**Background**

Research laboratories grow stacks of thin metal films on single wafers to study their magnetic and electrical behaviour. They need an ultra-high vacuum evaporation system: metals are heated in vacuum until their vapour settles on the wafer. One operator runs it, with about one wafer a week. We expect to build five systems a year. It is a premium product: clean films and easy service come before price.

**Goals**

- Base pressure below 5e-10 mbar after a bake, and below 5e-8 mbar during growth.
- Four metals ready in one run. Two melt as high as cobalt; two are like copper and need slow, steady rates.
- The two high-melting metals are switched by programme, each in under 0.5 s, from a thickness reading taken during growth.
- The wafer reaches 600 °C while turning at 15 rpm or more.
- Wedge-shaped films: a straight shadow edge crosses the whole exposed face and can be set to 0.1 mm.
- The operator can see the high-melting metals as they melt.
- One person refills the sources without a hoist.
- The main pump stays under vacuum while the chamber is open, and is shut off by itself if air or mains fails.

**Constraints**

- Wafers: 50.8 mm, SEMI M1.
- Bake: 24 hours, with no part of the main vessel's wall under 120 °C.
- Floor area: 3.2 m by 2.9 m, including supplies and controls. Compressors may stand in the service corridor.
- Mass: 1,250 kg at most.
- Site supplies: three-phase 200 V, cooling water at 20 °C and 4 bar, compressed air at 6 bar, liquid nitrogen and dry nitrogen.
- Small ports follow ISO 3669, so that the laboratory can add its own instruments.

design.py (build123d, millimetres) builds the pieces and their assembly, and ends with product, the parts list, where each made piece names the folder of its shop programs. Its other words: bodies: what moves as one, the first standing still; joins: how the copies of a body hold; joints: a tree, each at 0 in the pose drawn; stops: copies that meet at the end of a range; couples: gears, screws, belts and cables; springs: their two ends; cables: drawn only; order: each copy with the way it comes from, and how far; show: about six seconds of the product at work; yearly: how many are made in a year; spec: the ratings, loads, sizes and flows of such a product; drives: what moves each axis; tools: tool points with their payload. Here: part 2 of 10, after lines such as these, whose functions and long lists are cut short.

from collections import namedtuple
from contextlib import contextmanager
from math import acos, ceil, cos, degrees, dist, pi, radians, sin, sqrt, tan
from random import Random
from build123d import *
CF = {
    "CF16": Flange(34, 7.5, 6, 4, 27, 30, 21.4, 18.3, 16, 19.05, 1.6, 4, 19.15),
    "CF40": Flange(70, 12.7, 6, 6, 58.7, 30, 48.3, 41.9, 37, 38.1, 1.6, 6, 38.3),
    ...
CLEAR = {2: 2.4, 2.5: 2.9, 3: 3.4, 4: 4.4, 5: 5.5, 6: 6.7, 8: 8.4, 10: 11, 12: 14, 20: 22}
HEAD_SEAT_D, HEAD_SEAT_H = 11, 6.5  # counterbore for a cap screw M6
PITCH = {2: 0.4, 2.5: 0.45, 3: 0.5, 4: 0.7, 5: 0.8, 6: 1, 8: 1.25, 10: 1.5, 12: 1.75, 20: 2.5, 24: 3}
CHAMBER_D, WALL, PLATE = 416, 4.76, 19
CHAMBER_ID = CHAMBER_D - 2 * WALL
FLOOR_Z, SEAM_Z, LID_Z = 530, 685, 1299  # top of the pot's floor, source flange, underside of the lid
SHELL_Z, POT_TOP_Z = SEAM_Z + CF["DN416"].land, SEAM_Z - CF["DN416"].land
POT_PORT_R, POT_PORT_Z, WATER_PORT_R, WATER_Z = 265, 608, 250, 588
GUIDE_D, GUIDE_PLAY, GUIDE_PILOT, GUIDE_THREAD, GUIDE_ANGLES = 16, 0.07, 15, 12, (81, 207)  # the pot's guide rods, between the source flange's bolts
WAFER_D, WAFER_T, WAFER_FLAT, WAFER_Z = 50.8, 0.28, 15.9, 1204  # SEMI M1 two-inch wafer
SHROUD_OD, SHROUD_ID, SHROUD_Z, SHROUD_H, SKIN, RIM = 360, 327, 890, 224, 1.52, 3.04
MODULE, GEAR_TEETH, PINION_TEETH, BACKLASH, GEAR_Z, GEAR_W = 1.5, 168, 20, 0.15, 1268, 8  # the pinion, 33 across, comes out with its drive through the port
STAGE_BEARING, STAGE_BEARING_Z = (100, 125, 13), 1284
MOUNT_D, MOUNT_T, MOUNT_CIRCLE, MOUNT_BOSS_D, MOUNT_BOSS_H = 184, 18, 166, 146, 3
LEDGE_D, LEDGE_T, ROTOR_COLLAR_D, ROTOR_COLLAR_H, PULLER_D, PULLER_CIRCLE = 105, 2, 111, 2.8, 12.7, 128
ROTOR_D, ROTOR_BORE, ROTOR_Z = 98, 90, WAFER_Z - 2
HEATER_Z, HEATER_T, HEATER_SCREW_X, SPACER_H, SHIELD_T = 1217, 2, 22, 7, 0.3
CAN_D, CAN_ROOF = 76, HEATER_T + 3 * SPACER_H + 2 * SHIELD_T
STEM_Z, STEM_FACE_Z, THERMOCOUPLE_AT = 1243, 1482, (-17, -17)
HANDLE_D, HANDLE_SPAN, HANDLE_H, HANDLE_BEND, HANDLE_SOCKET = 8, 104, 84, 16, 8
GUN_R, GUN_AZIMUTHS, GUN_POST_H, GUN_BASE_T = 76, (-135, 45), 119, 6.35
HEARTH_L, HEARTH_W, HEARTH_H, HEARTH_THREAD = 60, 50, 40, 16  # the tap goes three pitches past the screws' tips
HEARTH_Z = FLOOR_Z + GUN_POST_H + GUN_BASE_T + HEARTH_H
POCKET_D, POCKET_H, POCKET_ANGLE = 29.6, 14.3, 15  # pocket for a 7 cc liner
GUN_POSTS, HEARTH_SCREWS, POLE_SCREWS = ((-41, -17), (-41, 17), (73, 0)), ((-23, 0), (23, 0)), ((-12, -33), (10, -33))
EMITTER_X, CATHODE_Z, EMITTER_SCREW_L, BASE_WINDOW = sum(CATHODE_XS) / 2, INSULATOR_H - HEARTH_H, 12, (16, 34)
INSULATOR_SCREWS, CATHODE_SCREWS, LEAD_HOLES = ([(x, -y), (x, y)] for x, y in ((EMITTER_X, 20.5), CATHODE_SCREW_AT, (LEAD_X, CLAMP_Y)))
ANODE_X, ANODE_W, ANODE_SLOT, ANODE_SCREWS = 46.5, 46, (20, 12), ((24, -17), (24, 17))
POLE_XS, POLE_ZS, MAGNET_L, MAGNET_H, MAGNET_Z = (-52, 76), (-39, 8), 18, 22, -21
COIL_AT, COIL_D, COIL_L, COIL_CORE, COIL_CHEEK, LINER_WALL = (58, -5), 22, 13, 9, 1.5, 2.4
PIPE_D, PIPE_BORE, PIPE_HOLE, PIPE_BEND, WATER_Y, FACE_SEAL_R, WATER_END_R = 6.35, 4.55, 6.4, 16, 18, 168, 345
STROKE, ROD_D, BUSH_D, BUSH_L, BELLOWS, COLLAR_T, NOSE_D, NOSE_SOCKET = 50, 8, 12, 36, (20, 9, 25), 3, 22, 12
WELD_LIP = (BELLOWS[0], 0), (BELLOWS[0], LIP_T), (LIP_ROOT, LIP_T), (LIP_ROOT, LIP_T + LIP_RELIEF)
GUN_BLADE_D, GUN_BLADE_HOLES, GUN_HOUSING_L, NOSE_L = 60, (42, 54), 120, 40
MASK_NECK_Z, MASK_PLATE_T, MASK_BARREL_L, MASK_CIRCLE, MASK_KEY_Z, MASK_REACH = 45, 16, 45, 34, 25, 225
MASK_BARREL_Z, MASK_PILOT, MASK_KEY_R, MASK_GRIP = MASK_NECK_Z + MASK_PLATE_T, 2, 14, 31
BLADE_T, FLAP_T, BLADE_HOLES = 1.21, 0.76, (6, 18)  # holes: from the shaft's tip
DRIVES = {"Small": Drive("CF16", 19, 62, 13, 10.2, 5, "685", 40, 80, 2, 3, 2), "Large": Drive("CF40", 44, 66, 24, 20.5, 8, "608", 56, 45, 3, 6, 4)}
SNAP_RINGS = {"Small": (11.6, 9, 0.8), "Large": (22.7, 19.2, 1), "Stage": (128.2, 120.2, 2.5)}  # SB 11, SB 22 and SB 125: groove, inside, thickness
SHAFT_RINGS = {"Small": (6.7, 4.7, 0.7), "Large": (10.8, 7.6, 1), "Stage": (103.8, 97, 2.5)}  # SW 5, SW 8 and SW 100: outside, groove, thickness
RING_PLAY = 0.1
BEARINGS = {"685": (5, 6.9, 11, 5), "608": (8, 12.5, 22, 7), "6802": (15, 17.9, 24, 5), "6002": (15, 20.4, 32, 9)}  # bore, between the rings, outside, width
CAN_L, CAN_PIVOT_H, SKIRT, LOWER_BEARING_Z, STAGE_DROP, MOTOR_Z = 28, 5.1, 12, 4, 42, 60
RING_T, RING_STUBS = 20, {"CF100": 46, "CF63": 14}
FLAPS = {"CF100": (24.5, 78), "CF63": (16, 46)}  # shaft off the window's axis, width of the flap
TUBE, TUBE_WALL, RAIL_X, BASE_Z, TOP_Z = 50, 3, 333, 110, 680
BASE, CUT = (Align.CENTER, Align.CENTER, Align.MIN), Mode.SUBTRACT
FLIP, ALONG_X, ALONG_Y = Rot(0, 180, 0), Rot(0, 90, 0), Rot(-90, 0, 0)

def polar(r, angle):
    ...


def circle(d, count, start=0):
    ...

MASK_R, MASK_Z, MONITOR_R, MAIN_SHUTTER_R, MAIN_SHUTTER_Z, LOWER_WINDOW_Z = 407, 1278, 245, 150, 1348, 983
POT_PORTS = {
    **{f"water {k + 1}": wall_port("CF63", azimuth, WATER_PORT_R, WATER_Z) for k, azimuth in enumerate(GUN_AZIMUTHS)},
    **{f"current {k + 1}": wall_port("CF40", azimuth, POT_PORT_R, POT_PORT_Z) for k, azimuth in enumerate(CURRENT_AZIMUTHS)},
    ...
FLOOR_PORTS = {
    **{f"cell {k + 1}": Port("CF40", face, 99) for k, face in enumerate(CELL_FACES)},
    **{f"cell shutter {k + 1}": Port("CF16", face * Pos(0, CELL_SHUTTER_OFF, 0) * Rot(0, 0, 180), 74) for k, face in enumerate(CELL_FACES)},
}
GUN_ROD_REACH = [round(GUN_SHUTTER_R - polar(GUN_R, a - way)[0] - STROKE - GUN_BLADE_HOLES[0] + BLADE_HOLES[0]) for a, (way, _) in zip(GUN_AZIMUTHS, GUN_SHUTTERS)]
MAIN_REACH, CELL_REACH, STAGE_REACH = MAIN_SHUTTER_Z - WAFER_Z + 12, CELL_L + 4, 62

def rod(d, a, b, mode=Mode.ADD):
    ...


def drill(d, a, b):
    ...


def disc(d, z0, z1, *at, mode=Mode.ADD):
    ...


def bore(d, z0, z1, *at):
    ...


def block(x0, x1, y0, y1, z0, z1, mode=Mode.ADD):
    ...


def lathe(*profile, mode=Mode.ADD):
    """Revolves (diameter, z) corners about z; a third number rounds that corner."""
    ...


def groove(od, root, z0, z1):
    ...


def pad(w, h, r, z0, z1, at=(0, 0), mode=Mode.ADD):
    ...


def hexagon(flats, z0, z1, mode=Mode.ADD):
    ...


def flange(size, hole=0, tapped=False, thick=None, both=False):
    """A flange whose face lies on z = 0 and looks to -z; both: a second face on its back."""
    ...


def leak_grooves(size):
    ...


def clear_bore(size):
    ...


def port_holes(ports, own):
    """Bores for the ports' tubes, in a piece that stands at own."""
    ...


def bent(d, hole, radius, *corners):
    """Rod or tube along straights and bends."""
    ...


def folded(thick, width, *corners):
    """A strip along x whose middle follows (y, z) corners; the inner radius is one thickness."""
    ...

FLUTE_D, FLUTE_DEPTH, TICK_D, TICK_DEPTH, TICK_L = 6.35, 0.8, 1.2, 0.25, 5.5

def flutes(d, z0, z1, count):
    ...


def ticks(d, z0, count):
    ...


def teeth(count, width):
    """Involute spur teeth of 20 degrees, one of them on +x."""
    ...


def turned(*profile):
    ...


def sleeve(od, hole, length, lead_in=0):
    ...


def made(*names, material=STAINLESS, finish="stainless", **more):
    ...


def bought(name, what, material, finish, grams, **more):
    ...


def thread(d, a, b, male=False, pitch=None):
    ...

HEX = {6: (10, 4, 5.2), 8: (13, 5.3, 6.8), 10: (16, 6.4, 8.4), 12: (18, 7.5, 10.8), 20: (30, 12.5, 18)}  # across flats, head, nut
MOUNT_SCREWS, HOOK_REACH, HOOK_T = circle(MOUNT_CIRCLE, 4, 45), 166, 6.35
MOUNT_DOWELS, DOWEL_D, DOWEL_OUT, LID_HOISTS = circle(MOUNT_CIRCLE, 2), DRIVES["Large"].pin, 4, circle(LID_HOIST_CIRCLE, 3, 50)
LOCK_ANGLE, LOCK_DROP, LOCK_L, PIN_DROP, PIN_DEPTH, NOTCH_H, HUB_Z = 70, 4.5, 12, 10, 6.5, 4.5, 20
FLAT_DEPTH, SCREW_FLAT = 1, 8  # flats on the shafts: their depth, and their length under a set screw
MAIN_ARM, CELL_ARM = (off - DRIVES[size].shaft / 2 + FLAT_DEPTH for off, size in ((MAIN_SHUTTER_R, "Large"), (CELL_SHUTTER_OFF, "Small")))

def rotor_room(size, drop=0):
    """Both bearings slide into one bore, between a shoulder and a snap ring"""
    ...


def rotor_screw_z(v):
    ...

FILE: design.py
def drive_shaft(size, reach, flat, holes, in_hub=False):
    """Ground bar from the rotor, or by a knurl from a feedthrough's hub, to reach inside the flange's face; the flat on +y carries the blade."""
    v = DRIVES[size]
    with BuildPart() as shaft:
        add(Pos(0, 0, -reach) * sleeve(v.shaft, 0, reach + (HUB_Z if in_hub else v.neck_z + 19), 0.4))
        block(-v.shaft, v.shaft, v.shaft / 2 - FLAT_DEPTH, v.shaft, -reach, flat - reach, CUT)
        if not in_hub:
            od, root, thick = SHAFT_RINGS[size]
            groove(od, root, LOWER_BEARING_Z - thick - RING_PLAY, LOWER_BEARING_Z)
            block(-v.shaft, v.shaft, v.shaft / 2 - FLAT_DEPTH, v.shaft, rotor_screw_z(v) - SCREW_FLAT / 2, rotor_screw_z(v) + SCREW_FLAT / 2, CUT)
        for z in holes:
            drill(v.screw, (0, -v.shaft, z - reach), (0, v.shaft, z - reach))
    return shaft.part


FLAP_HOLES = (7, 23)  # from the shaft's tip; the window's axis lies between them


def make_flap_shaft(size):
    past = sum(FLAP_HOLES) / 2
    return drive_shaft("Small", CF[size].od / 2 + RING_STUBS[size] + past, past + FLAPS[size][1] / 2 + 1, FLAP_HOLES, in_hub=True)


def make_main_shutter_shaft():
    return drive_shaft("Large", MAIN_REACH, 25, BLADE_HOLES)


def make_cell_shutter_shaft():
    return drive_shaft("Small", CELL_REACH, 25, BLADE_HOLES, in_hub=True)


def make_stage_drive_shaft():
    return drive_shaft("Small", STAGE_REACH, 10, ())


def blade_fold(arm):
    return (BLADE_T / 2, 24), (BLADE_T / 2, -4), (arm, -4)


def swing_blade(arm, d):
    """A tab on the shaft's flat, with the shaft's tip at z = 0, and a disc at the end of a level arm."""
    with BuildPart() as blade:
        folded(BLADE_T, 12, *blade_fold(arm))
        disc(d, -4 - BLADE_T / 2, -4 + BLADE_T / 2, (0, arm))
    return blade.part


def make_main_shutter_blade():
    with BuildPart() as blade:
        add(swing_blade(MAIN_ARM, 80))
        for z in BLADE_HOLES:
            drill(CLEAR[3], (0, -1, z), (0, 3, z))
    return blade.part


def make_cell_shutter_blade():
    with BuildPart() as blade:
        add(swing_blade(CELL_ARM, 40))
        for z in BLADE_HOLES:
            drill(CLEAR[2], (0, -1, z), (0, 3, z))
    return blade.part


def lock_place(v):
    return Rot(0, 0, LOCK_ANGLE) * Pos(v.neck / 2 + LOCK_L, 0, -LOCK_DROP) * ALONG_X


def make_lock_screw():
    return turned((0, -LOCK_L), (3, -LOCK_L), (3, 0), (5, 0), (5, 5), (9, 5), (9, 9), (0, 9))


def make_shutter_ring(size):
    """Two-faced flange between port and window; the flap's shaft passes between two bolts."""
    r, off = CF[size].od / 2, FLAPS[size][0]
    with BuildPart() as ring:
        flange(size, clear_bore(size), thick=RING_T, both=True)
        drill(6, (0, off, RING_T / 2), (r, off, RING_T / 2))
        drill(12, (r - 8, off, RING_T / 2), (r, off, RING_T / 2))
    return ring.part


def make_shutter_stub(size):
    with BuildPart() as stub:
        flange("CF16", 6, tapped=True)
        end = RING_STUBS[size] + 8
        lathe((6, 2), (11.9, 2), (11.9, end - 0.5), (10.9, end), (6, end))
        leak_grooves("CF16")
    return stub.part


def make_window_flap(size):
    """The shaft runs along y."""
    off, width = FLAPS[size]
    with BuildPart() as flap:
        disc(round(clear_bore(size)) - 3, 0, FLAP_T, (-off, 0))
        block(-CF[size].od, 11, -width / 2, width / 2, 0, FLAP_T, Mode.INTERSECT)
        bore(CLEAR[2], 0, FLAP_T, *[(0, z - sum(FLAP_HOLES) / 2) for z in FLAP_HOLES])
    return flap.part


GLASS = {"CF100": (100, 110, 6), "CF63": (64, 74, 4)}  # glass, the recess before it, thickness
GLASS_Z = 8


def make_viewport_flange(size):
    d, recess, thick = GLASS[size]
    with BuildPart() as ring:
        flange(size, d)
        bore(recess, GLASS_Z + thick, CF[size].thick)
        leak_grooves(size)
    return ring.part


def make_viewport_glass(size):
    return sleeve(GLASS[size][0], 0, GLASS[size][2])


for size, v in DRIVES.items():
    made(f"{size} inner spacer", f"{size} outer spacer")
    bought(f"{size} shaft ring", f"flat-wire snap ring for a shaft of {v.shaft}", "stainless spring steel 301", "stainless", 0.1 if size == "Small" else 0.3, flexible=True)
    bought(f"{size} snap ring", f"flat-wire snap ring for a bore of {BEARINGS[v.bearing][2]}", "stainless spring steel 301", "stainless", 0.3 if size == "Small" else 0.8, flexible=True)
    bought(f"{size} knob magnet", f"SmCo ring magnet {v.neck} x {v.can + 0.4} x 20, four poles", "magnet SmCo", "nickel", 24 if size == "Small" else 175)
    bought(f"{size} rotor magnet", f"SmCo coupling rotor {v.can_bore - 0.6:.1f} x {v.shaft} x 18 on a stainless hub, four poles", "stainless steel 304", "stainless", 8 if size == "Small" else 38,
           threads=[thread(3, *[(0, d / 2, rotor_screw_z(v)) for d in (v.can_bore - 0.6, v.shaft)])])
for size, (d, _, _) in GLASS.items():
    made(f"{size} shutter ring", f"{size} shutter stub", f"{size} flap shaft", f"{size} window flap")
    bought(f"{size} viewport flange", f"vacuum viewport {size}, view {d}", "stainless steel 304", "stainless", 1450 if d == 100 else 850)
    bought(f"{size} viewport glass", f"vacuum viewport {size}, view {d}", "glass", "clear", 105 if d == 100 else 29)
made("Main shutter knob", material="aluminium 6061-T6", finish="black anodised")
ROTARY_FEEDTHROUGH = "magnet-coupled hand rotary feedthrough CF16, hub bore 5, stops at 80 degrees, with lock screw"
bought("Rotary feedthrough body", ROTARY_FEEDTHROUGH, "stainless steel 304", "stainless", 157)
bought("Rotary feedthrough knob", ROTARY_FEEDTHROUGH, "aluminium and magnets", "black anodised", 123)
bought("Rotary feedthrough hub", ROTARY_FEEDTHROUGH, "stainless steel 304", "stainless", 38)
made("Main shutter housing", "Main shutter shaft", "Cell shutter shaft", "Stage drive shaft", "Main shutter blade")
made("Cell shutter blade", material="tantalum", finish="steel")
bought("Lock screw", "knurled thumb screw M3 x 12, with collar", "stainless steel 303", "stainless", 3, threads=[thread(3, (0, 0, 0), (0, 0, -LOCK_L), True)])

# ---------------------------------------------------------------- stage and its drive
MOTOR_D, GEARBOX_L, MOTOR_L, MOTOR_SHAFT_D, MOTOR_SCREWS = 22, 21.7, 32, 4, circle(17, 4, 45)
SLEEVE_D, SLEEVE_BORE, SLEEVE_Z, SLEEVE_TOP, SLEEVE_SCREW_Z, CUP_SCREW_Z = 35, 28, CF["CF40"].thick, 119, CF["CF40"].thick + 4, MOTOR_Z - 9
GEAR_HUB_H = 10  # its set screws lie half way
ROTOR_VENTS, ROTOR_VENT_D, ROTOR_VENT_Z = 12, 20, 44  # they pump the heater's room, and leave only thin webs to lead heat to the bearing
PULLER_NOTCHES = circle(PULLER_CIRCLE, 2, 90)
MOTOR_CAP_H, MOTOR_CAP_SPIGOT = 4.5, 9
HOLDER_LIFTS = circle(79, 2)  # M4, for the rods that lift the holder out through the top port
SLEEVE_SEAMS = [(SLEEVE_D - 1, z, z + 0.9) for z in (63, 84)]


def make_stage_mount():
    """The bearing is changed through the top port: with both snap rings off, the rotor sinks onto the ledge, and hooks in the two notches lift the bearing out."""
    (_, od, width), (ring, _, thick) = STAGE_BEARING, SNAP_RINGS["Stage"]
    seat, foot, top = STAGE_BEARING_Z - LID_Z + MOUNT_T, -MOUNT_BOSS_H, MOUNT_T + MOUNT_BOSS_H
    with BuildPart() as mount:
        lathe((LEDGE_D, foot), (MOUNT_BOSS_D, foot), (MOUNT_BOSS_D, 0), (MOUNT_D - 2, 0), (MOUNT_D, 1), (MOUNT_D, MOUNT_T - 0.5), (MOUNT_D - 1, MOUNT_T), (MOUNT_BOSS_D, MOUNT_T),
              (MOUNT_BOSS_D, top), (od + 1, top), (od + 0.02, top - 1), (od + 0.02, seat), (od - 6, seat), (od - 6, foot + LEDGE_T), (LEDGE_D, foot + LEDGE_T))
        bore(ring, seat + width, seat + width + thick + RING_PLAY)
        bore(PULLER_D, foot, top, *PULLER_NOTCHES)
        bore(CLEAR[6], 0, MOUNT_T, *MOUNT_SCREWS)
        bore(HEAD_SEAT_D, 0, HEAD_SEAT_H, *MOUNT_SCREWS)
        bore(DOWEL_D, 0, MOUNT_T, *MOUNT_DOWELS)  # H7, for pins m6
    return mount.part


def make_stage_bearing_outer_ring():
    hole, od, width = STAGE_BEARING
    return sleeve(od, (hole + od) / 2 + 0.1, width, 0.6)


def make_stage_bearing_inner_ring():
    hole, od, width = STAGE_BEARING
    return turned((hole, 0.6), (hole + 1.2, 0), ((hole + od) / 2, 0), ((hole + od) / 2, width), (hole + 1.2, width), (hole, width - 0.6))


def make_stage_rotor():
    """Hangs by a snap ring in the bearing, with room to grow up to 300 C; only the holder's edge lies on the land at its foot."""
    seat, (od, root, thick) = STAGE_BEARING[0] - 0.2, SHAFT_RINGS["Stage"]
    shoulder, collar, ring = (z - ROTOR_Z for z in (GEAR_Z + GEAR_W, STAGE_BEARING_Z - 0.2, STAGE_BEARING_Z + STAGE_BEARING[2]))
    top = ring + thick + 3
    with BuildPart() as rotor:
        lathe((70, 0), (ROTOR_D - 1, 0), (ROTOR_D, 0.5), (ROTOR_D, shoulder), (seat, shoulder), (seat, collar - ROTOR_COLLAR_H), (ROTOR_COLLAR_D, collar - ROTOR_COLLAR_H),
              (ROTOR_COLLAR_D, collar), (seat, collar), (seat, top - 1), (seat - 1, top),
              (ROTOR_BORE + 4, top), (ROTOR_BORE, top - 3), (ROTOR_BORE, 3), (ROTOR_BORE - 3, 3), (ROTOR_BORE - 3, 2), (70, 2))
        groove(od, root, ring - RING_PLAY, ring + thick)
        for x, y in circle(2 * ROTOR_D, ROTOR_VENTS, 180 / ROTOR_VENTS):
            drill(ROTOR_VENT_D, (0, 0, ROTOR_VENT_Z), (x, y, ROTOR_VENT_Z))
    return rotor.part


def make_stage_gear():
    with BuildPart() as gear:
        teeth(GEAR_TEETH, GEAR_W)
        disc(ROTOR_D + 16, -GEAR_HUB_H, 0)
        hole = ROTOR_D + 0.04
        lathe((0, -GEAR_HUB_H), (hole + 1, -GEAR_HUB_H), (hole, 0.5 - GEAR_HUB_H), (hole, GEAR_W - 0.5), (hole + 1, GEAR_W), (0, GEAR_W), mode=CUT)
        for x, y in circle(2 * ROTOR_D, 3):
            drill(3, (0, 0, -GEAR_HUB_H / 2), (x, y, -GEAR_HUB_H / 2))
    return gear.part


def make_stage_pinion():
    with BuildPart() as pinion:
        teeth(PINION_TEETH, GEAR_W)
        disc(15, -GEAR_HUB_H, 0)
        bore(DRIVES["Small"].shaft + 0.02, -GEAR_HUB_H, GEAR_W)
        drill(3, (0, 0, -GEAR_HUB_H / 2), (0, 10, -GEAR_HUB_H / 2))
    return pinion.part


def make_wafer_holder():
    with BuildPart() as holder:
        lathe((WAFER_D - 3.8, 0), (69, 0), (69, 2), (ROTOR_BORE - 1, 2), (ROTOR_BORE - 1, 6), (WAFER_D + 0.6, 6), (WAFER_D + 0.6, 1), (WAFER_D - 3.8, 1))  # wafer pocket 51.4
        bore(4, 0, 6, *HOLDER_LIFTS)
    return holder.part


def make_wafer():
    with BuildPart() as wafer:
        disc(WAFER_D, 0, WAFER_T)
        block(sqrt(WAFER_D ** 2 - WAFER_FLAT ** 2) / 2, WAFER_D, -WAFER_D, WAFER_D, 0, WAFER_T, CUT)
    return wafer.part


def make_wafer_ring():
    return sleeve(WAFER_D, WAFER_D - 3.8, 4)


def make_stage_drive_flange():
    with BuildPart() as plate:
        flange("CF40", DRIVES["Small"].neck)
    return plate.part


def make_stage_drive_housing():
    """The small drive's bearings, sunk through the flange into the port to leave room for the motor."""
    v = DRIVES["Small"]
    neck, shank, tip = v.neck_z - STAGE_DROP, v.neck - 0.1, 1 - STAGE_DROP
    with BuildPart() as housing:
        lathe((0, tip), (shank - 1, tip), (shank, tip + 0.5), (shank, SLEEVE_Z), (SLEEVE_BORE - 0.05, SLEEVE_Z), (SLEEVE_BORE - 0.05, neck - 0.5), (SLEEVE_BORE - 1, neck),
              (v.can, neck), (v.can, neck + 23), (0, neck + 23))
        rotor_room("Small", STAGE_DROP)
    return housing.part


def make_motor_sleeve():
    with BuildPart() as tube:
        lathe((SLEEVE_BORE, SLEEVE_Z), (SLEEVE_D, SLEEVE_Z), (SLEEVE_D, SLEEVE_TOP), (SLEEVE_BORE, SLEEVE_TOP),
              (SLEEVE_BORE, MOTOR_Z), (12.1, MOTOR_Z), (12.1, MOTOR_Z - 2), (SLEEVE_BORE, MOTOR_Z - 2))
        for seam in SLEEVE_SEAMS:
            groove(SLEEVE_D, *seam)
        bore(CLEAR[2.5], MOTOR_Z - 2, MOTOR_Z, *MOTOR_SCREWS)
        for z in (SLEEVE_SCREW_Z, SLEEVE_TOP - MOTOR_CAP_SPIGOT / 2):
            drill(3, (-SLEEVE_D, 0, z), (SLEEVE_D, 0, z))
        drill(5, (0, 0, CUP_SCREW_Z), (0, -SLEEVE_D, CUP_SCREW_Z))  # for the key to the cup's set screw
    return tube.part


def make_motor_cap():
    spigot, foot, top = SLEEVE_BORE - 0.05, -MOTOR_CAP_SPIGOT, MOTOR_CAP_H
    return turned((24, foot), (spigot - 1, foot), (spigot, foot + 0.5), (spigot, 0), (SLEEVE_D, 0), (SLEEVE_D, top - 1), (SLEEVE_D - 2, top), (8, top), (8, top - RIM), (24, top - RIM))


def make_grommet():
    return turned((4, -1.5), (8, -1.5), (9.4, -0.4), (9.4, 0), (8, 0), (8, RIM), (10, RIM), (10, RIM + 1.5), (4, RIM + 1.5))


def make_magnet_cup():
    with BuildPart() as cup:
        lathe((19.1, 0), (24, 0), (24, 34), (4.02, 34), (4.02, 24.5), (14, 24.5), (14, 20), (19.1, 20))
        drill(3, (0, 0, 30.5), (0, -15, 30.5))
    return cup.part


def make_planetary_gear_motor_case():
    end = -GEARBOX_L - MOTOR_L
    with BuildPart() as case:
        add(Pos(0, 0, -GEARBOX_L) * sleeve(MOTOR_D, 0, GEARBOX_L, 0.4))
        for z in (-5, 2 - GEARBOX_L):  # joints of front cover, ring gear and motor flange
            groove(MOTOR_D, MOTOR_D - 0.8, z, z + 0.5)
        disc(12, 0, 2)
        bore(2.5, -4, 0, *MOTOR_SCREWS)
        bore(MOTOR_SHAFT_D + 0.2, -4, 2)
        lathe((0, end - 2), (7, end - 2), (7, end), (MOTOR_D, end, 0.7), (MOTOR_D, -GEARBOX_L), (0, -GEARBOX_L))
        for x in (-7.5, 7):  # terminals
            block(x, x + 0.5, -1, 1, end - 6, end)
    return case.part


def make_planetary_gear_motor_shaft():
    with BuildPart() as shaft:
        lathe((0, -4), (MOTOR_SHAFT_D, -4), (MOTOR_SHAFT_D, 11.6), (MOTOR_SHAFT_D - 0.8, 12), (0, 12))
        block(1.5, 3, -2, 2, 4, 12, CUT)
    return shaft.part


STAGE_MOTOR, STAGE_BEARING_NAME = "planetary gear motor 22 mm, 12 V, 168 rpm, 0.14 N m", "thin section bearing 100 x 125 x 13, 440C, dry lubricated, radial clearance 0.2, to 300 C, 18.3 kN"
made("Stage mount", "Stage rotor", "Stage gear", "Stage drive flange", "Stage drive housing", "Motor sleeve", "Motor cap", "Magnet cup")
made("Stage pinion", material="bronze CuAl10", finish="bronze")
made("Wafer holder", "Wafer ring", material="molybdenum", finish="steel")
bought("Stage snap ring", "flat-wire snap ring for a bore of 125", "stainless spring steel 301", "stainless", 28, flexible=True)
bought("Stage shaft ring", "flat-wire snap ring for a shaft of 100", "stainless spring steel 301", "stainless", 19, flexible=True)
bought("Grommet", "silicone grommet, bore 4, for a hole of 8 in sheet of 3", "silicone", "grey rubber", 0.4)
bought("Wafer", "substrate wafer 50.8 x 0.28", "crystal silicon", "dark grey plastic", 1.3, prop=True)
bought("Stage bearing outer ring", STAGE_BEARING_NAME, "stainless steel 440C", "ground steel", 165)
bought("Stage bearing inner ring", STAGE_BEARING_NAME, "stainless steel 440C", "ground steel", 150)
bought("Planetary gear motor case", STAGE_MOTOR, "steel and zinc", "steel", 80.5, threads=[thread(2.5, (x, y, 0), (x, y, -4)) for x, y in MOTOR_SCREWS])
bought("Planetary gear motor shaft", STAGE_MOTOR, "steel C45", "steel", 2)

# ---------------------------------------------------------------- top flange and heater
HEATER_SCREWS, HEATER_POSTS, HEATER_POST_H = [(-HEATER_SCREW_X, 0), (HEATER_SCREW_X, 0)], [(-3, 0), (3, 0)], 225
SOCKET_D, SOCKET_L, SOCKET_GRIP, CAN_HOLE = 14.6, 32, 10, 15  # the socket on the heater's leads
HEATER_SCREW_L, HEATER_PIN_L, PROBE_SOCKET, PROBE_PLUG_L = 30, 30, (28, 0, 76), 23
HANDLE_PATH = [(0, side * HANDLE_SPAN / 2, z) for side, z in ((-1, -HANDLE_SOCKET), (-1, HANDLE_H), (1, HANDLE_H), (1, -HANDLE_SOCKET))]
HANDLE_FEET = [(x * HANDLE_SPAN / 2, y * HANDLE_SPAN / 2) for x in (-1, 1) for y in (-1, 1)]


def make_top_flange():
    thick = CF["CF160"].thick
    with BuildPart() as top:
        flange("CF160", CF["CF16"].socket)
        bore(6, 0, thick, THERMOCOUPLE_AT)
        bore(HANDLE_D + 0.1, thick - HANDLE_SOCKET, thick, *HANDLE_FEET)
    return top.part


def make_lifting_handle():
    with BuildPart() as handle:
        bent(HANDLE_D, 0, HANDLE_BEND, *HANDLE_PATH)
    return handle.part


def make_heater_can():
    """Its origin lies on the heater's face."""
    with BuildPart() as can:
        lathe((CAN_D - 3, -3), (CAN_D, -3), (CAN_D, CAN_ROOF + 7), (CF["CF16"].socket, CAN_ROOF + 7), (CF["CF16"].socket, STEM_Z - HEATER_Z), (CAN_HOLE, STEM_Z - HEATER_Z), (CAN_HOLE, CAN_ROOF), (CAN_D - 3, CAN_ROOF))
        bore(3, CAN_ROOF, CAN_ROOF + 7, *HEATER_SCREWS)
        bore(4, CAN_ROOF, CAN_ROOF + 7, THERMOCOUPLE_AT)
    return can.part


def make_heat_shield():
    with BuildPart() as shield:
        add(sleeve(CAN_D - 6, CAN_HOLE, SHIELD_T))
        bore(CLEAR[3], 0, SHIELD_T, *HEATER_SCREWS)
        bore(4, 0, SHIELD_T, THERMOCOUPLE_AT)
    return shield.part


def make_heater_spacer():
    return sleeve(7, 3.2, SPACER_H)


def make_substrate_heater():
    with BuildPart() as heater:
        disc(60, 0, HEATER_T)
        disc(3, HEATER_T, HEATER_POST_H, *HEATER_POSTS)  # stiff molybdenum leads
        bore(CLEAR[3], 0, HEATER_T, *HEATER_SCREWS)
    return heater.part


def make_heater_socket():
    """Crimped on the heater's leads at the bench, it keeps them apart and off the stem; the feedthrough's pins plug into it from above"""
    with BuildPart() as body:
        add(Pos(0, 0, -SOCKET_GRIP) * sleeve(SOCKET_D, 0, SOCKET_L, 1))
        bore(3, -SOCKET_GRIP, 0, *HEATER_POSTS)
        bore(2, 6, SOCKET_L, *HEATER_POSTS)
        with Locations(*[(x, y, SOCKET_L - SOCKET_GRIP - 2) for x, y in HEATER_POSTS]):
            Cone(1, 2.5, 2, align=BASE, mode=CUT)
    return body.part


def make_heater_feedthrough():
    with BuildPart() as feed:
        flange("CF16")
        lathe((0, 7), (12, 7), (12, 30), (9, 34), (9, 70), (6, 73), (0, 73))
        disc(2, -HEATER_PIN_L, 2, *HEATER_POSTS)
    return feed.part


def make_thermocouple():
    """Its origin lies on the top flange's back."""
    with BuildPart() as probe:
        lathe((0, -168), (3, -168), (3, -21), (6, -21), (6, 0), (11, 0), (11, 82), (4, 86), (4, 120), (0, 120))
        rod(10, (0, 0, PROBE_SOCKET[2]), PROBE_SOCKET)
    return probe.part


def make_thermocouple_plug():
    return turned((0, 0), (14, 0), (14, 19), (10, PROBE_PLUG_L), (0, PROBE_PLUG_L))


THERMOCOUPLE = "sheathed thermocouple type K, weld-in, with plug"
made("Top flange", "Lifting handle", "Heater can")
made("Heat shield", material="tantalum", finish="steel")
bought("Heater screw", f"molybdenum cap screw M3 x {HEATER_SCREW_L}", "molybdenum", "steel", 2.6, threads=[thread(3, (0, 0, 0), (0, 0, -HEATER_SCREW_L), True)])
bought("Heater spacer", "alumina spacer 7 x 3.2 x 7", "ceramic Al2O3", "white", 0.8)
bought("Substrate heater", "boron nitride and graphite heater disc 60, 30 V 300 W, on two molybdenum leads 3 x 225", "ceramic PBN", "white", 44)
bought("Heater socket", "two-pole alumina socket for vacuum, 15 A: crimp barrels 3, sprung contacts for pins 2", "ceramic Al2O3", "white", 20)
bought("Heater feedthrough", "electrical vacuum feedthrough CF16, 2 x 15 A, 1 kV, with plug", "stainless steel 304", "stainless", 75)
bought("Thermocouple", THERMOCOUPLE, "stainless steel 304", "stainless", 70)
bought("Thermocouple plug", THERMOCOUPLE, "PA6", "#c8202a plastic", 5)

# ---------------------------------------------------------------- mask drive and gun shutters
MASK_SCREWS, MASK_ROD_TOP, INDEX_Y, INDEX_SCREWS = circle(MASK_CIRCLE, 3, 30), MASK_BARREL_Z + 65, 32, (10, 24)
COUPLER_Z, COUPLER_L, COUPLER_KEY, GUN_ROD_TOP, GUIDE_SLOT_W = GUN_HOUSING_L - 56, 28, 6, GUN_HOUSING_L - 44, 7.2
COUPLER_D, COUPLER_FLATS, COUPLER_SOCKET = 19, 17, GUN_ROD_TOP - COUPLER_Z
SCALE_STEP, SCALE_DEPTH, SIGHT_D, SIGHT_MOUTH, SIGHT_R = 2 * PITCH[8], 0.8, 5, 12, 7  # the mask rod's scale and its sight hole
SCALE_ZS = [MASK_KEY_Z + k * SCALE_STEP for k in range(round(STROKE / SCALE_STEP) + 1)]
DIAL_D, DIAL_H, DIAL_GAP, DIAL_FLUTES, DIAL_FLUTE_Z, DIAL_TICKS, DIAL_SOCKET, DIAL_EYE = 58, 28, 0.5, 18, 15, 25, 24.5, 12
KEY_D, KEY_THREAD, KEY_HEAD, KEYWAY_DEPTH = 4, 6, 9, 1.7
KEYWAY = MASK_KEY_Z + 0.1, MASK_KEY_Z + STROKE - 0.1, KEY_D + 0.2, KEYWAY_DEPTH  # its ends' centres, width and depth; the ends are the stops
AIRWAY = -NOSE_L - 2, STROKE + 4, 3.2, 0.8  # lets the bellows of a fast rod breathe past the bush
# A sprung ball in the dial drives the nut by a cone, and slips at 0.2 N m, before a hand can bend the key; the rod takes 0.035 N m.
PLUNGER_D, PLUNGER_L, PLUNGER_BALL, PLUNGER_OUT, PLUNGER_Z, CONE_R, TRACK = 8, 16, 4.5, 1.4, 10.5, 5.2, (14, 2.5)


def bellows_flange(d, length):
    """A CF40 flange with a body outside, and inside a socket for the nose."""
    flange("CF40")
    disc(d, 2, length)
    bore(NOSE_D, 0, NOSE_SOCKET)


def make_bellows_nose():
    """The guide bush lies between its shoulder and the bellows, which is edge-welded to the lip at its tip"""
    od, lip = NOSE_D - 0.05, [(d, z - NOSE_L) for d, z in WELD_LIP]
    return turned((BUSH_D, -NOSE_L), *lip, (od, lip[-1][1]), (od, NOSE_SOCKET - 0.4), (od - 0.8, NOSE_SOCKET), (ROD_D + 1, NOSE_SOCKET), (ROD_D + 1, 0), (BUSH_D, 0))


def make_bellows_collar():
    """Welded to the rod, it closes the bellows."""
    lip = [(d, COLLAR_T - z) for d, z in WELD_LIP]
    return turned((ROD_D + 0.1, COLLAR_T), *lip, (BELLOWS[0], lip[-1][1]), (BELLOWS[0], 0), (ROD_D + 0.1, 0))


def push_rod(top, reach, slot):
    """The flat underneath carries the blade; a slot lies in line with it."""
    z0, z1, wide, deep = slot
    add(Pos(0, 0, -reach) * sleeve(ROD_D, 0, reach + top, 0.8))
    block(-ROD_D, ROD_D, -ROD_D, FLAT_DEPTH - ROD_D / 2, -reach, 28 - reach, CUT)
    for z in BLADE_HOLES:
        drill(3, (0, -ROD_D, z - reach), (0, ROD_D, z - reach))
    with BuildSketch(Plane.XZ.offset(ROD_D / 2)) as section:
        with Locations((0, (z0 + z1) / 2)):
            SlotCenterToCenter(z1 - z0, wide, rotation=90)
    extrude(section.sketch, deep, dir=(0, 1, 0), mode=CUT)


def make_guide_bush():
    return sleeve(BUSH_D + 0.035, ROD_D + 0.07, BUSH_L, 0.4)


def make_bellows():
    return sleeve(*BELLOWS)


def make_mask_housing():
    with BuildPart() as housing:
        bellows_flange(44, MASK_NECK_Z)
        add(Pos(0, 0, MASK_NECK_Z - MASK_PILOT) * sleeve(19.95, 0, 2 * MASK_PILOT, 0.5))
        bore(ROD_D + 0.5, 0, MASK_BARREL_Z)
        bore(4, MASK_NECK_Z - 10, MASK_NECK_Z, *MASK_SCREWS)
        drill(KEY_THREAD, (0, 0, MASK_KEY_Z), (0, -25, MASK_KEY_Z))
        drill(KEY_HEAD + 1, (0, -MASK_KEY_R, MASK_KEY_Z), (0, -25, MASK_KEY_Z))
        for d, r in ((SIGHT_D, 0), (SIGHT_MOUTH, SIGHT_R)):
            drill(d, (-r, 0, MASK_KEY_Z), (-25, 0, MASK_KEY_Z))
    return housing.part


def make_mask_key():
    """A slotted screw whose plain tip runs in the rod's keyway"""
    tip, neck = ROD_D / 2 - KEYWAY_DEPTH + 0.2 - MASK_KEY_R, KEY_THREAD - 1.4
    with BuildPart() as key:
        lathe((0, tip), (KEY_D, tip), (KEY_D, -9.5), (KEY_THREAD, -8.5), (KEY_THREAD, -2), (neck, -2), (neck, 0), (KEY_HEAD, 0), (KEY_HEAD, 3.5), (KEY_HEAD - 1, 4), (0, 4))
        block(-KEY_HEAD, KEY_HEAD, -0.6, 0.6, 2.5, 4, CUT)
    return key.part


def make_mask_plate():
    with BuildPart() as plate:
        pad(78, 78, 8, 0, MASK_PLATE_T)
        add(Pos(0, 0, MASK_PLATE_T - MASK_PILOT) * sleeve(BEARINGS["6802"][2] - 0.1, 0, 2 * MASK_PILOT - 0.1))
        bore(20, 0, MASK_PLATE_T + MASK_PILOT)
        bore(CLEAR[4], 0, MASK_PLATE_T, *MASK_SCREWS)
    return plate.part


def make_mask_barrel():
    seat, width, end = BEARINGS["6802"][2] - 0.01, BEARINGS["6802"][3], MASK_BARREL_L  # seats N7
    with BuildPart() as barrel:
        lathe((seat, 0), (66, 0), (66, end - 2), (62, end), (seat, end), (seat, end - width), (20, end - width), (20, MASK_PILOT + width), (seat, MASK_PILOT + width))
        bore(CLEAR[4], 0, end, *MASK_SCREWS)
        bore(7.5, MASK_GRIP, end, *MASK_SCREWS)
        block(-20, 20, INDEX_Y, 40, 0, end, CUT)
        for z in INDEX_SCREWS:
            drill(3, (0, INDEX_Y - 8, z), (0, INDEX_Y, z))
    return barrel.part


def make_mask_nut():
    """Its collar and a circlip take the thrust; the dial's ball sits in a cone, or runs round a track."""
    seat, end, ball = BEARINGS["6802"][0] + 0.005, MASK_BARREL_L + DIAL_SOCKET - 0.2, MASK_BARREL_L + PLUNGER_Z  # k5
    with BuildPart() as spindle:
        lathe((ROD_D, -4), (17.5, -4), (17.5, MASK_PILOT), (seat, MASK_PILOT), (seat, end - 1), (13, end), (9, end), (9, 14), (ROD_D, 14))
        groove(seat, CIRCLIP_GROOVE[0], MASK_BARREL_L, MASK_BARREL_L + CIRCLIP_GROOVE[1])
        groove(seat, TRACK[0], ball - TRACK[1] / 2, ball + TRACK[1] / 2)
        with Locations(Plane((0, -CONE_R, ball), z_dir=(0, -1, 0))):
            Cone(0, 3, 3, align=BASE, mode=CUT)
    return spindle.part


def make_ball_plunger():
    with BuildPart() as plunger:
        add(Pos(0, 0, -PLUNGER_L) * sleeve(PLUNGER_D, 0, PLUNGER_L, 0.6))
        block(-PLUNGER_D, PLUNGER_D, -0.6, 0.6, -PLUNGER_L, 1.5 - PLUNGER_L, CUT)
        with Locations((0, 0, PLUNGER_OUT - PLUNGER_BALL / 2)):
            Sphere(PLUNGER_BALL / 2)
    return plunger.part


def make_mask_dial():
    with BuildPart() as dial:
        lathe((15.05, 2), (23, 2), (23, DIAL_GAP), (DIAL_D, DIAL_GAP), (DIAL_D, 22), (50, DIAL_H), (DIAL_EYE, DIAL_H), (DIAL_EYE, DIAL_SOCKET), (15.05, DIAL_SOCKET))
        drill(PLUNGER_D, (0, 0, PLUNGER_Z), (0, -DIAL_D, PLUNGER_Z))
        flutes(DIAL_D, DIAL_FLUTE_Z, DIAL_H, DIAL_FLUTES)
        ticks(DIAL_D, DIAL_GAP, DIAL_TICKS)  # 0.05 of travel each
    return dial.part


def make_index_bar():
    with BuildPart() as bar:
        pad(12, 58, 2, 0, WALL, (0, -30))
        bore(CLEAR[3], 0, WALL, *[(0, -z) for z in INDEX_SCREWS])
    return bar.part


def make_mask_rod():
    """Its scale counts the dial's turns: a tick is one turn wide, and so is the land between two."""
    flat = SCALE_DEPTH - ROD_D / 2
    with BuildPart() as bar:
        push_rod(MASK_ROD_TOP, MASK_REACH, KEYWAY)
        block(-ROD_D, flat, -ROD_D, ROD_D, SCALE_ZS[0] - SCALE_STEP, SCALE_ZS[-1] + SCALE_STEP, CUT)
        for z in SCALE_ZS:
            block(flat, flat + TICK_DEPTH, -ROD_D, ROD_D, z - TICK_D / 2, z + TICK_D / 2, CUT)
    return bar.part


MASK_DROP, MASK_EDGE = WAFER_Z - 6 - (MASK_Z - 3), MASK_REACH - MASK_R + STROKE / 2
MASK_FOLD = (-BLADE_T / 2, 25), (-BLADE_T / 2, -1), (MASK_DROP, -1), (MASK_DROP, MASK_EDGE + 10)


def make_mask_blade():
    """Its origin lies on the rod's flat, at the tip."""
    with BuildPart() as blade:
        folded(BLADE_T, 12, *MASK_FOLD)
        block(-30, 30, MASK_DROP - BLADE_T / 2, MASK_DROP + BLADE_T / 2, MASK_EDGE, MASK_EDGE + 56)
        for z in BLADE_HOLES:
            drill(CLEAR[3], (0, -3, z), (0, 1, z))
    return blade.part


def make_gun_shutter_housing():
    with BuildPart() as housing:
        bellows_flange(34, GUN_HOUSING_L)
        bore(20.5, 0, GUN_HOUSING_L)
        bore(22, GUN_HOUSING_L - 23, GUN_HOUSING_L)  # M22 x 1.5, ISO 6432 nose
        with BuildSketch(Plane.XZ):  # the head of the coupler's screw runs here and keeps the rod from turning
            with Locations((0, COUPLER_Z + COUPLER_KEY - STROKE / 2)):
                SlotCenterToCenter(STROKE + 2, GUIDE_SLOT_W, rotation=90)
        extrude(amount=20, mode=CUT)
    return housing.part


def make_gun_shutter_rod(k):
    with BuildPart() as bar:
        push_rod(GUN_ROD_TOP, GUN_ROD_REACH[k], AIRWAY)
        drill(4, *[(0, y, COUPLER_Z + COUPLER_KEY) for y in (-ROD_D, ROD_D)])
    return bar.part


def make_rod_coupler():
    """It is locked against the piston rod's nut at the bench; in the housing, a screw through the slot pins the push rod in its socket."""
    with BuildPart() as coupler:
        add(sleeve(COUPLER_D, ROD_D, COUPLER_L, 0.5))
        bore(ROD_D + 0.1, 0, COUPLER_SOCKET)
        block(-COUPLER_D, COUPLER_D, -COUPLER_FLATS / 2, COUPLER_FLATS / 2, 0, COUPLER_L, Mode.INTERSECT)
        drill(CLEAR[4], (0, -COUPLER_D, COUPLER_KEY), (0, COUPLER_D, COUPLER_KEY))
    return coupler.part


def make_gun_shutter_blade():
    with BuildPart() as blade:
        disc(GUN_BLADE_D, 0, BLADE_T)
        pad(14, 60, 2, 0, BLADE_T, (0, 31))
        bore(CLEAR[3], 0, BLADE_T, *[(0, y) for y in GUN_BLADE_HOLES])
    return blade.part


AIR_PORTS, AIR_PORT_Y, G18 = (-8, -102), 13.5, (9.73, 0.907)  # along the cylinder; G1/8
BARREL_ZS, REED_ZS, AIR_WAY_Y, ELBOW_MOUTH = (-94, -16), (-80, -30), 7, (18, 0, 13)


def make_air_cylinder_body():
    back, front = BARREL_ZS
    with BuildPart() as body:
        lathe((0, 20), (22, 20), (22, 0), (27, 0), (27, front), (21.3, front), (21.3, back), (27, back), (27, -110), (0, -110))
        block(-8, 8, -11, 11, -121, -110)
        rod(22, (-8, 0, -121), (8, 0, -121))
        drill(8, (-8, 0, -121), (8, 0, -121))
        block(-2, 2, -13, -10, *REED_ZS)
        for z in REED_ZS:  # a reed switch on its band, under the piston at each end of the stroke
            disc(22.3, z - 2.5, z + 2.5)
            block(-3.5, 3.5, -17, -10, z - 10, z + 10)
        bore(20, back, front)
        bore(18, back - 2, front + 2)
        bore(8.2, front, 20)
        bore(3, AIR_PORTS[1], AIR_PORTS[0], (0, AIR_WAY_Y))
        for z in AIR_PORTS:
            drill(4, (0, 5.2, z), (0, AIR_PORT_Y, z))
            drill(G18[0], (0, AIR_PORT_Y - 5.5, z), (0, AIR_PORT_Y, z))
    return body.part

def make_air_cylinder_rod():
    back, front = BARREL_ZS
    with BuildPart() as piston:
        lathe((0, back), (19.8, back), (19.8, front - STROKE), (8, front - STROKE), (8, 44), (0, 44))
        hexagon(HEX[8][0], 24, GUN_HOUSING_L - COUPLER_Z - COUPLER_L)  # the lock nut that comes with it
    return piston.part


def make_air_elbow():
    with BuildPart() as elbow:
        disc(G18[0], -5, 0)
        hexagon(12, 0, 5)
        disc(11, 5, 19)
        rod(10, (0, 0, ELBOW_MOUTH[2]), ELBOW_MOUTH)
        bore(5, -5, 16)
        drill(4, (0, 0, ELBOW_MOUTH[2]), ELBOW_MOUTH)
    return elbow.part


AIR_CYLINDER = "round air cylinder 20 x 50, magnetic piston, 188 N at 6 bar, with rod nut and two reed switches"
made("Bellows nose", "Bellows collar", "Mask plate", "Mask barrel", "Index bar", "Mask blade")
made("Mask housing", threads=[thread(KEY_THREAD, (0, -MASK_KEY_R, MASK_KEY_Z), (0, -ROD_D / 2, MASK_KEY_Z))])
made("Mask key", material="bronze CuSn12", finish="bronze", threads=[thread(KEY_THREAD, (0, 0, -2), (0, 0, -9), True)])
made("Mask rod", threads=[thread(8, (0, 0, MASK_BARREL_Z - 6), (0, 0, MASK_ROD_TOP), True)])
made("Mask nut", material="bronze CuSn12", finish="bronze", threads=[thread(8, (0, 0, -4), (0, 0, 14))])
made("Mask dial", material="aluminium 6061-T6", finish="black anodised")
made("Guide bush", material="bronze CuSn12", finish="bronze")
made("Bellows", material="stainless steel 316L")
made("Gun shutter housing", threads=[thread(22, (0, 0, GUN_HOUSING_L - 21), (0, 0, GUN_HOUSING_L), pitch=1.5)])
made("Long gun shutter rod", "Short gun shutter rod")
made("Rod coupler", threads=[thread(8, (0, 0, COUPLER_SOCKET), (0, 0, COUPLER_L))])
made("Gun shutter blade", material="molybdenum", finish="steel")
bought("Ball plunger", "ball plunger M8 x 16, slot, steel, 15 to 30 N", "mild steel", "blackened steel", 5.2, threads=[thread(PLUNGER_D, (0, 0, -PLUNGER_L), (0, 0, 0), True)])
bought("Air cylinder body", AIR_CYLINDER, "stainless steel 304 and aluminium", "aluminium", 156,
       threads=[thread(22, (0, 0, 0), (0, 0, 20), True, 1.5), *[thread(G18[0], (0, AIR_PORT_Y, z), (0, AIR_PORT_Y - 5.5, z), pitch=G18[1]) for z in AIR_PORTS]])
bought("Air cylinder rod", AIR_CYLINDER, "stainless steel", "chrome", 65, threads=[thread(8, (0, 0, 24), (0, 0, 44), True)])
bought("Air elbow", "push-in elbow G1/8, tube 6", "brass", "nickel", 14, threads=[thread(G18[0], (0, 0, 0), (0, 0, -5), True, G18[1])])

# ---------------------------------------------------------------- source pot, electron guns, effusion cells
WATERWAY_D, WATERWAY_Z, WATERWAY_XS = 5, -18, (-15, 19)  # the cross bore, and both risers
WATER_HOLES = [(WATERWAY_XS[1], -WATER_Y), (WATERWAY_XS[1], WATER_Y)]
WATERWAYS = [*((Vector(HEARTH_L / 2, y, WATERWAY_Z), Vector(WATERWAY_XS[0] - 4, y, WATERWAY_Z)) for _, y in WATER_HOLES),
             (Vector(WATERWAY_XS[0], HEARTH_W / 2, WATERWAY_Z), Vector(WATERWAY_XS[0], -WATER_Y - 1, WATERWAY_Z))]  # mouth, end
FACE_SEAL_THREAD, FACE_SEAL_BORE, FACE_SEAL_T, FEMALE_L, MALE_L = (14.29, 1.411), 4.6, 0.7, 28, 38  # 1/4 metal face seal, 9/16-18
FACE_SEAL_BEAD = (FACE_SEAL_BORE, 0.7), (6.8, 0.7), (7.6, 0), (8.4, 0), (9.2, 0.7), (12.2, 0.7)
JACK_D, JACK_TOP_Z, JACK_TRAVEL, JACK_SOCKET, JACK_L, JACK_TUBE = 24, 275, 180, 4, 320, (33.7, 24.7)  # the screw jack that lowers the pot
GUIDE_L, GUIDE_TAPER, GUIDE_TOP, GUIDE_RELIEF, GUIDE_BAR_D = JACK_TRAVEL + 45, 10, 33, (9.4, 3.2), 6
JACK_Z = FLOOR_Z - PLATE + JACK_SOCKET
JACK_WHEEL_D, JACK_WHEEL_H, JACK_RIM_H, JACK_FLUTES, POT_EARTH_AT = 120, 30, 12, 24, polar(170, -150)
PIPE_SOCKET, HOSE_UNION_L, HEARTH_PLUG_L = 8, 18, 4
WATER_PIPE_L, UNION_FLATS, UNION_L, UNION_GAP = WATER_END_R - FACE_SEAL_R - FACE_SEAL_T - MALE_L, 14.3, 41, 10  # 1/4 compression union
HEARTH_PIPE_PATH = (0, 0, PIPE_SOCKET - HEARTH_H), (0, 0, WATER_Z - HEARTH_Z), (FACE_SEAL_R - FEMALE_L - GUN_R - WATERWAY_XS[1], 0, WATER_Z - HEARTH_Z)
PLUG_L, SWEEP_PLUG_L, CELL_PLUG_L, SWEEP_PIN_L, POCKET_ROOT, PIPE_WAY = 132, 48, 55, 70, 0.76, 7.5
PLUG_COLLAR_D, PLUG_MOUTH_Z, PLUG_SCREW_Z = 78, -18, -CF["CF40"].thick - 1.5
CURRENT_PINS, CURRENT_PIN_D, CURRENT_PIN_ZS, BUSHING_D = circle(18, 2), 6.35, (-80, 90), 14
CONNECTOR_D, CONNECTOR_L, CONNECTOR_LEAD_Z, CONNECTOR_SCREW_Z = 12.5, 20, -5, 5
ANODE_FOLD = (19, SKIN / 2), (ANODE_X + SKIN / 2, SKIN / 2), (ANODE_X + SKIN / 2, 0.5 - HEARTH_H)


def make_pot_shell():
    with BuildPart() as shell:
        add(sleeve(CHAMBER_D, CHAMBER_ID, POT_TOP_Z - FLOOR_Z))
        port_holes(POT_PORTS.values(), Pos(0, 0, FLOOR_Z))
    return shell.part


def make_pot_floor():
    with BuildPart() as floor:
        disc(CHAMBER_D, 0, PLATE)
        port_holes(FLOOR_PORTS.values(), Pos(0, 0, FLOOR_Z - PLATE))
        bore(JACK_D + 0.2, 0, JACK_SOCKET)
        bore(6, 0, 13, POT_EARTH_AT)  # for the strap that returns the beams' current
    return floor.part


def make_jack_spindle():
    """Welded under the pot, it hangs in the post; its origin lies on its upper end."""
    return turned((0, -JACK_L), (JACK_D - 4, -JACK_L), (JACK_D, 2 - JACK_L), (JACK_D, 0), (0, 0))


def make_jack_wheel():
    """It bears on the post, and its thread locks itself: 60 turns lower the unbolted pot until guns and cells lie open. It is backed off for a bake."""
    rim = JACK_WHEEL_H - JACK_RIM_H
    with BuildPart() as wheel:
        lathe((JACK_D, 0), (40, 0), (40, rim), (JACK_WHEEL_D - 2, rim), (JACK_WHEEL_D, rim + 1), (JACK_WHEEL_D, JACK_WHEEL_H - 1), (JACK_WHEEL_D - 2, JACK_WHEEL_H), (JACK_D, JACK_WHEEL_H))
        flutes(JACK_WHEEL_D, rim, JACK_WHEEL_H, JACK_FLUTES)
    return wheel.part


def make_guide_rod():
    """Two hang from the chamber's flange through the pot's, over the jack's whole travel: they take the thread's torque, keep the pot upright, and dowel the seam."""
    d, (neck, wide), bar_z = GUIDE_D - GUIDE_PLAY, GUIDE_RELIEF, 2 * GUIDE_TAPER - GUIDE_L
    with BuildPart() as guide:
        lathe((0, -GUIDE_L), (10, -GUIDE_L), (d, GUIDE_TAPER - GUIDE_L), (d, GUIDE_PILOT - 0.5), (d - 1, GUIDE_PILOT), (GUIDE_THREAD, GUIDE_PILOT),
              (GUIDE_THREAD, GUIDE_TOP - 1), (GUIDE_THREAD - 2, GUIDE_TOP), (0, GUIDE_TOP))
        groove(GUIDE_THREAD, neck, GUIDE_PILOT, GUIDE_PILOT + wide)
        drill(GUIDE_BAR_D, (-d, 0, bar_z), (d, 0, bar_z))  # for the bar that tightens it
    return guide.part


def make_jack_post():
    return sleeve(*JACK_TUBE, JACK_TOP_Z - BASE_Z + TUBE)


def make_gun_post():
    return turned((0, 0), (12, 0), (12, GUN_POST_H), (5, GUN_POST_H), (5, GUN_POST_H - 12), (0, GUN_POST_H - 12))


def make_gun_base():
    with BuildPart() as base:
        pad(132, HEARTH_W, 3, 0, GUN_BASE_T, (15, 0))
        bore(CLEAR[5], 0, GUN_BASE_T, *GUN_POSTS)
        bore(CLEAR[4], 0, GUN_BASE_T, *HEARTH_SCREWS)
        bore(3, 0, GUN_BASE_T, *INSULATOR_SCREWS)
        pad(*BASE_WINDOW, 3, 0, GUN_BASE_T, (EMITTER_X, 0), CUT)  # for the leads, and round the live screw heads
        bore(PIPE_WAY, 0, GUN_BASE_T, *WATER_HOLES)
    return base.part


def make_hearth():
    """Its origin is the middle of the pocket's mouth. Water rises in one bore, runs round three sides of the pocket's floor and falls in the other."""
    with BuildPart() as hearth:
        block(-HEARTH_L / 2, HEARTH_L / 2, -HEARTH_W / 2, HEARTH_W / 2, -HEARTH_H, 0)
        lathe((0, 0), (POCKET_D, 0), (pocket_d(-POCKET_H), -POCKET_H, POCKET_ROOT), (0, -POCKET_H), mode=CUT)
        for mouth, end in WATERWAYS:
            drill(WATERWAY_D, mouth, end)
        bore(WATERWAY_D, -HEARTH_H, WATERWAY_Z + 1, *WATER_HOLES)
        bore(PIPE_HOLE, -HEARTH_H, PIPE_SOCKET - HEARTH_H, *WATER_HOLES)
        bore(4, -HEARTH_H, HEARTH_THREAD - HEARTH_H, *HEARTH_SCREWS)
        bore(3, -9, 0, *ANODE_SCREWS)
        for x, z in POLE_SCREWS:
            for side in (-1, 1):
                drill(5, (x, side * HEARTH_W / 2, z), (x, side * (HEARTH_W / 2 - 10), z))
    return hearth.part


def pocket_d(z, wall=0):
    return POCKET_D - 2 * wall + 2 * z * tan(radians(POCKET_ANGLE))


def make_hearth_liner():
    """7 cc; it stands on the pocket's floor, clear of its wall."""
    floor = LINER_WALL - POCKET_H
    return turned((0, -POCKET_H), (pocket_d(-POCKET_H, 1), -POCKET_H), (pocket_d(1 - POCKET_H, 0.05), 1 - POCKET_H), (pocket_d(0, 0.05), 0),
                  (pocket_d(0, LINER_WALL), 0), (pocket_d(floor, LINER_WALL), floor), (0, floor))


def make_charge():
    floor = LINER_WALL - POCKET_H
    return turned((0, floor), (17, floor), (21, -4, 2), (0, -4))


def make_sweep_core():
    """A spool on each pole plate. Driven alike, the two coils move the spot along the pocket; driven against each other, across it."""
    end = COIL_L + 2 * COIL_CHEEK
    return turned((CLEAR[4], 0), (COIL_D, 0), (COIL_D, COIL_CHEEK), (COIL_CORE, COIL_CHEEK), (COIL_CORE, end - COIL_CHEEK), (COIL_D, end - COIL_CHEEK), (COIL_D, end), (CLEAR[4], end))


def make_sweep_coil():
    return sleeve(COIL_D - 1, COIL_CORE, COIL_L)


def make_sweep_feedthrough():
    with BuildPart() as feed:
        flange("CF40")
        lathe((0, 12), (26, 12), (26, 22), (30, 22), (30, 34), (22, 34), (16, SWEEP_PLUG_L), (0, SWEEP_PLUG_L))
        disc(1.5, -SWEEP_PIN_L, 2, *CELL_PINS)
    return feed.part


def make_hearth_plug():
    return sleeve(WATERWAY_D - 0.05, 0, HEARTH_PLUG_L, 0.3)


def make_pole_plate():
    (x0, x1), (z0, z1) = POLE_XS, POLE_ZS
    with BuildPart() as plate:
        pad(x1 - x0, z1 - z0, 3, 0, WALL, ((x0 + x1) / 2, (z0 + z1) / 2))
        bore(CLEAR[5], 0, WALL, *POLE_SCREWS)
        bore(4, 0, WALL, COIL_AT)
    return plate.part


def make_gun_magnet():
    with BuildPart() as magnet:
        Box(MAGNET_L, HEARTH_W, MAGNET_H)
    return magnet.part
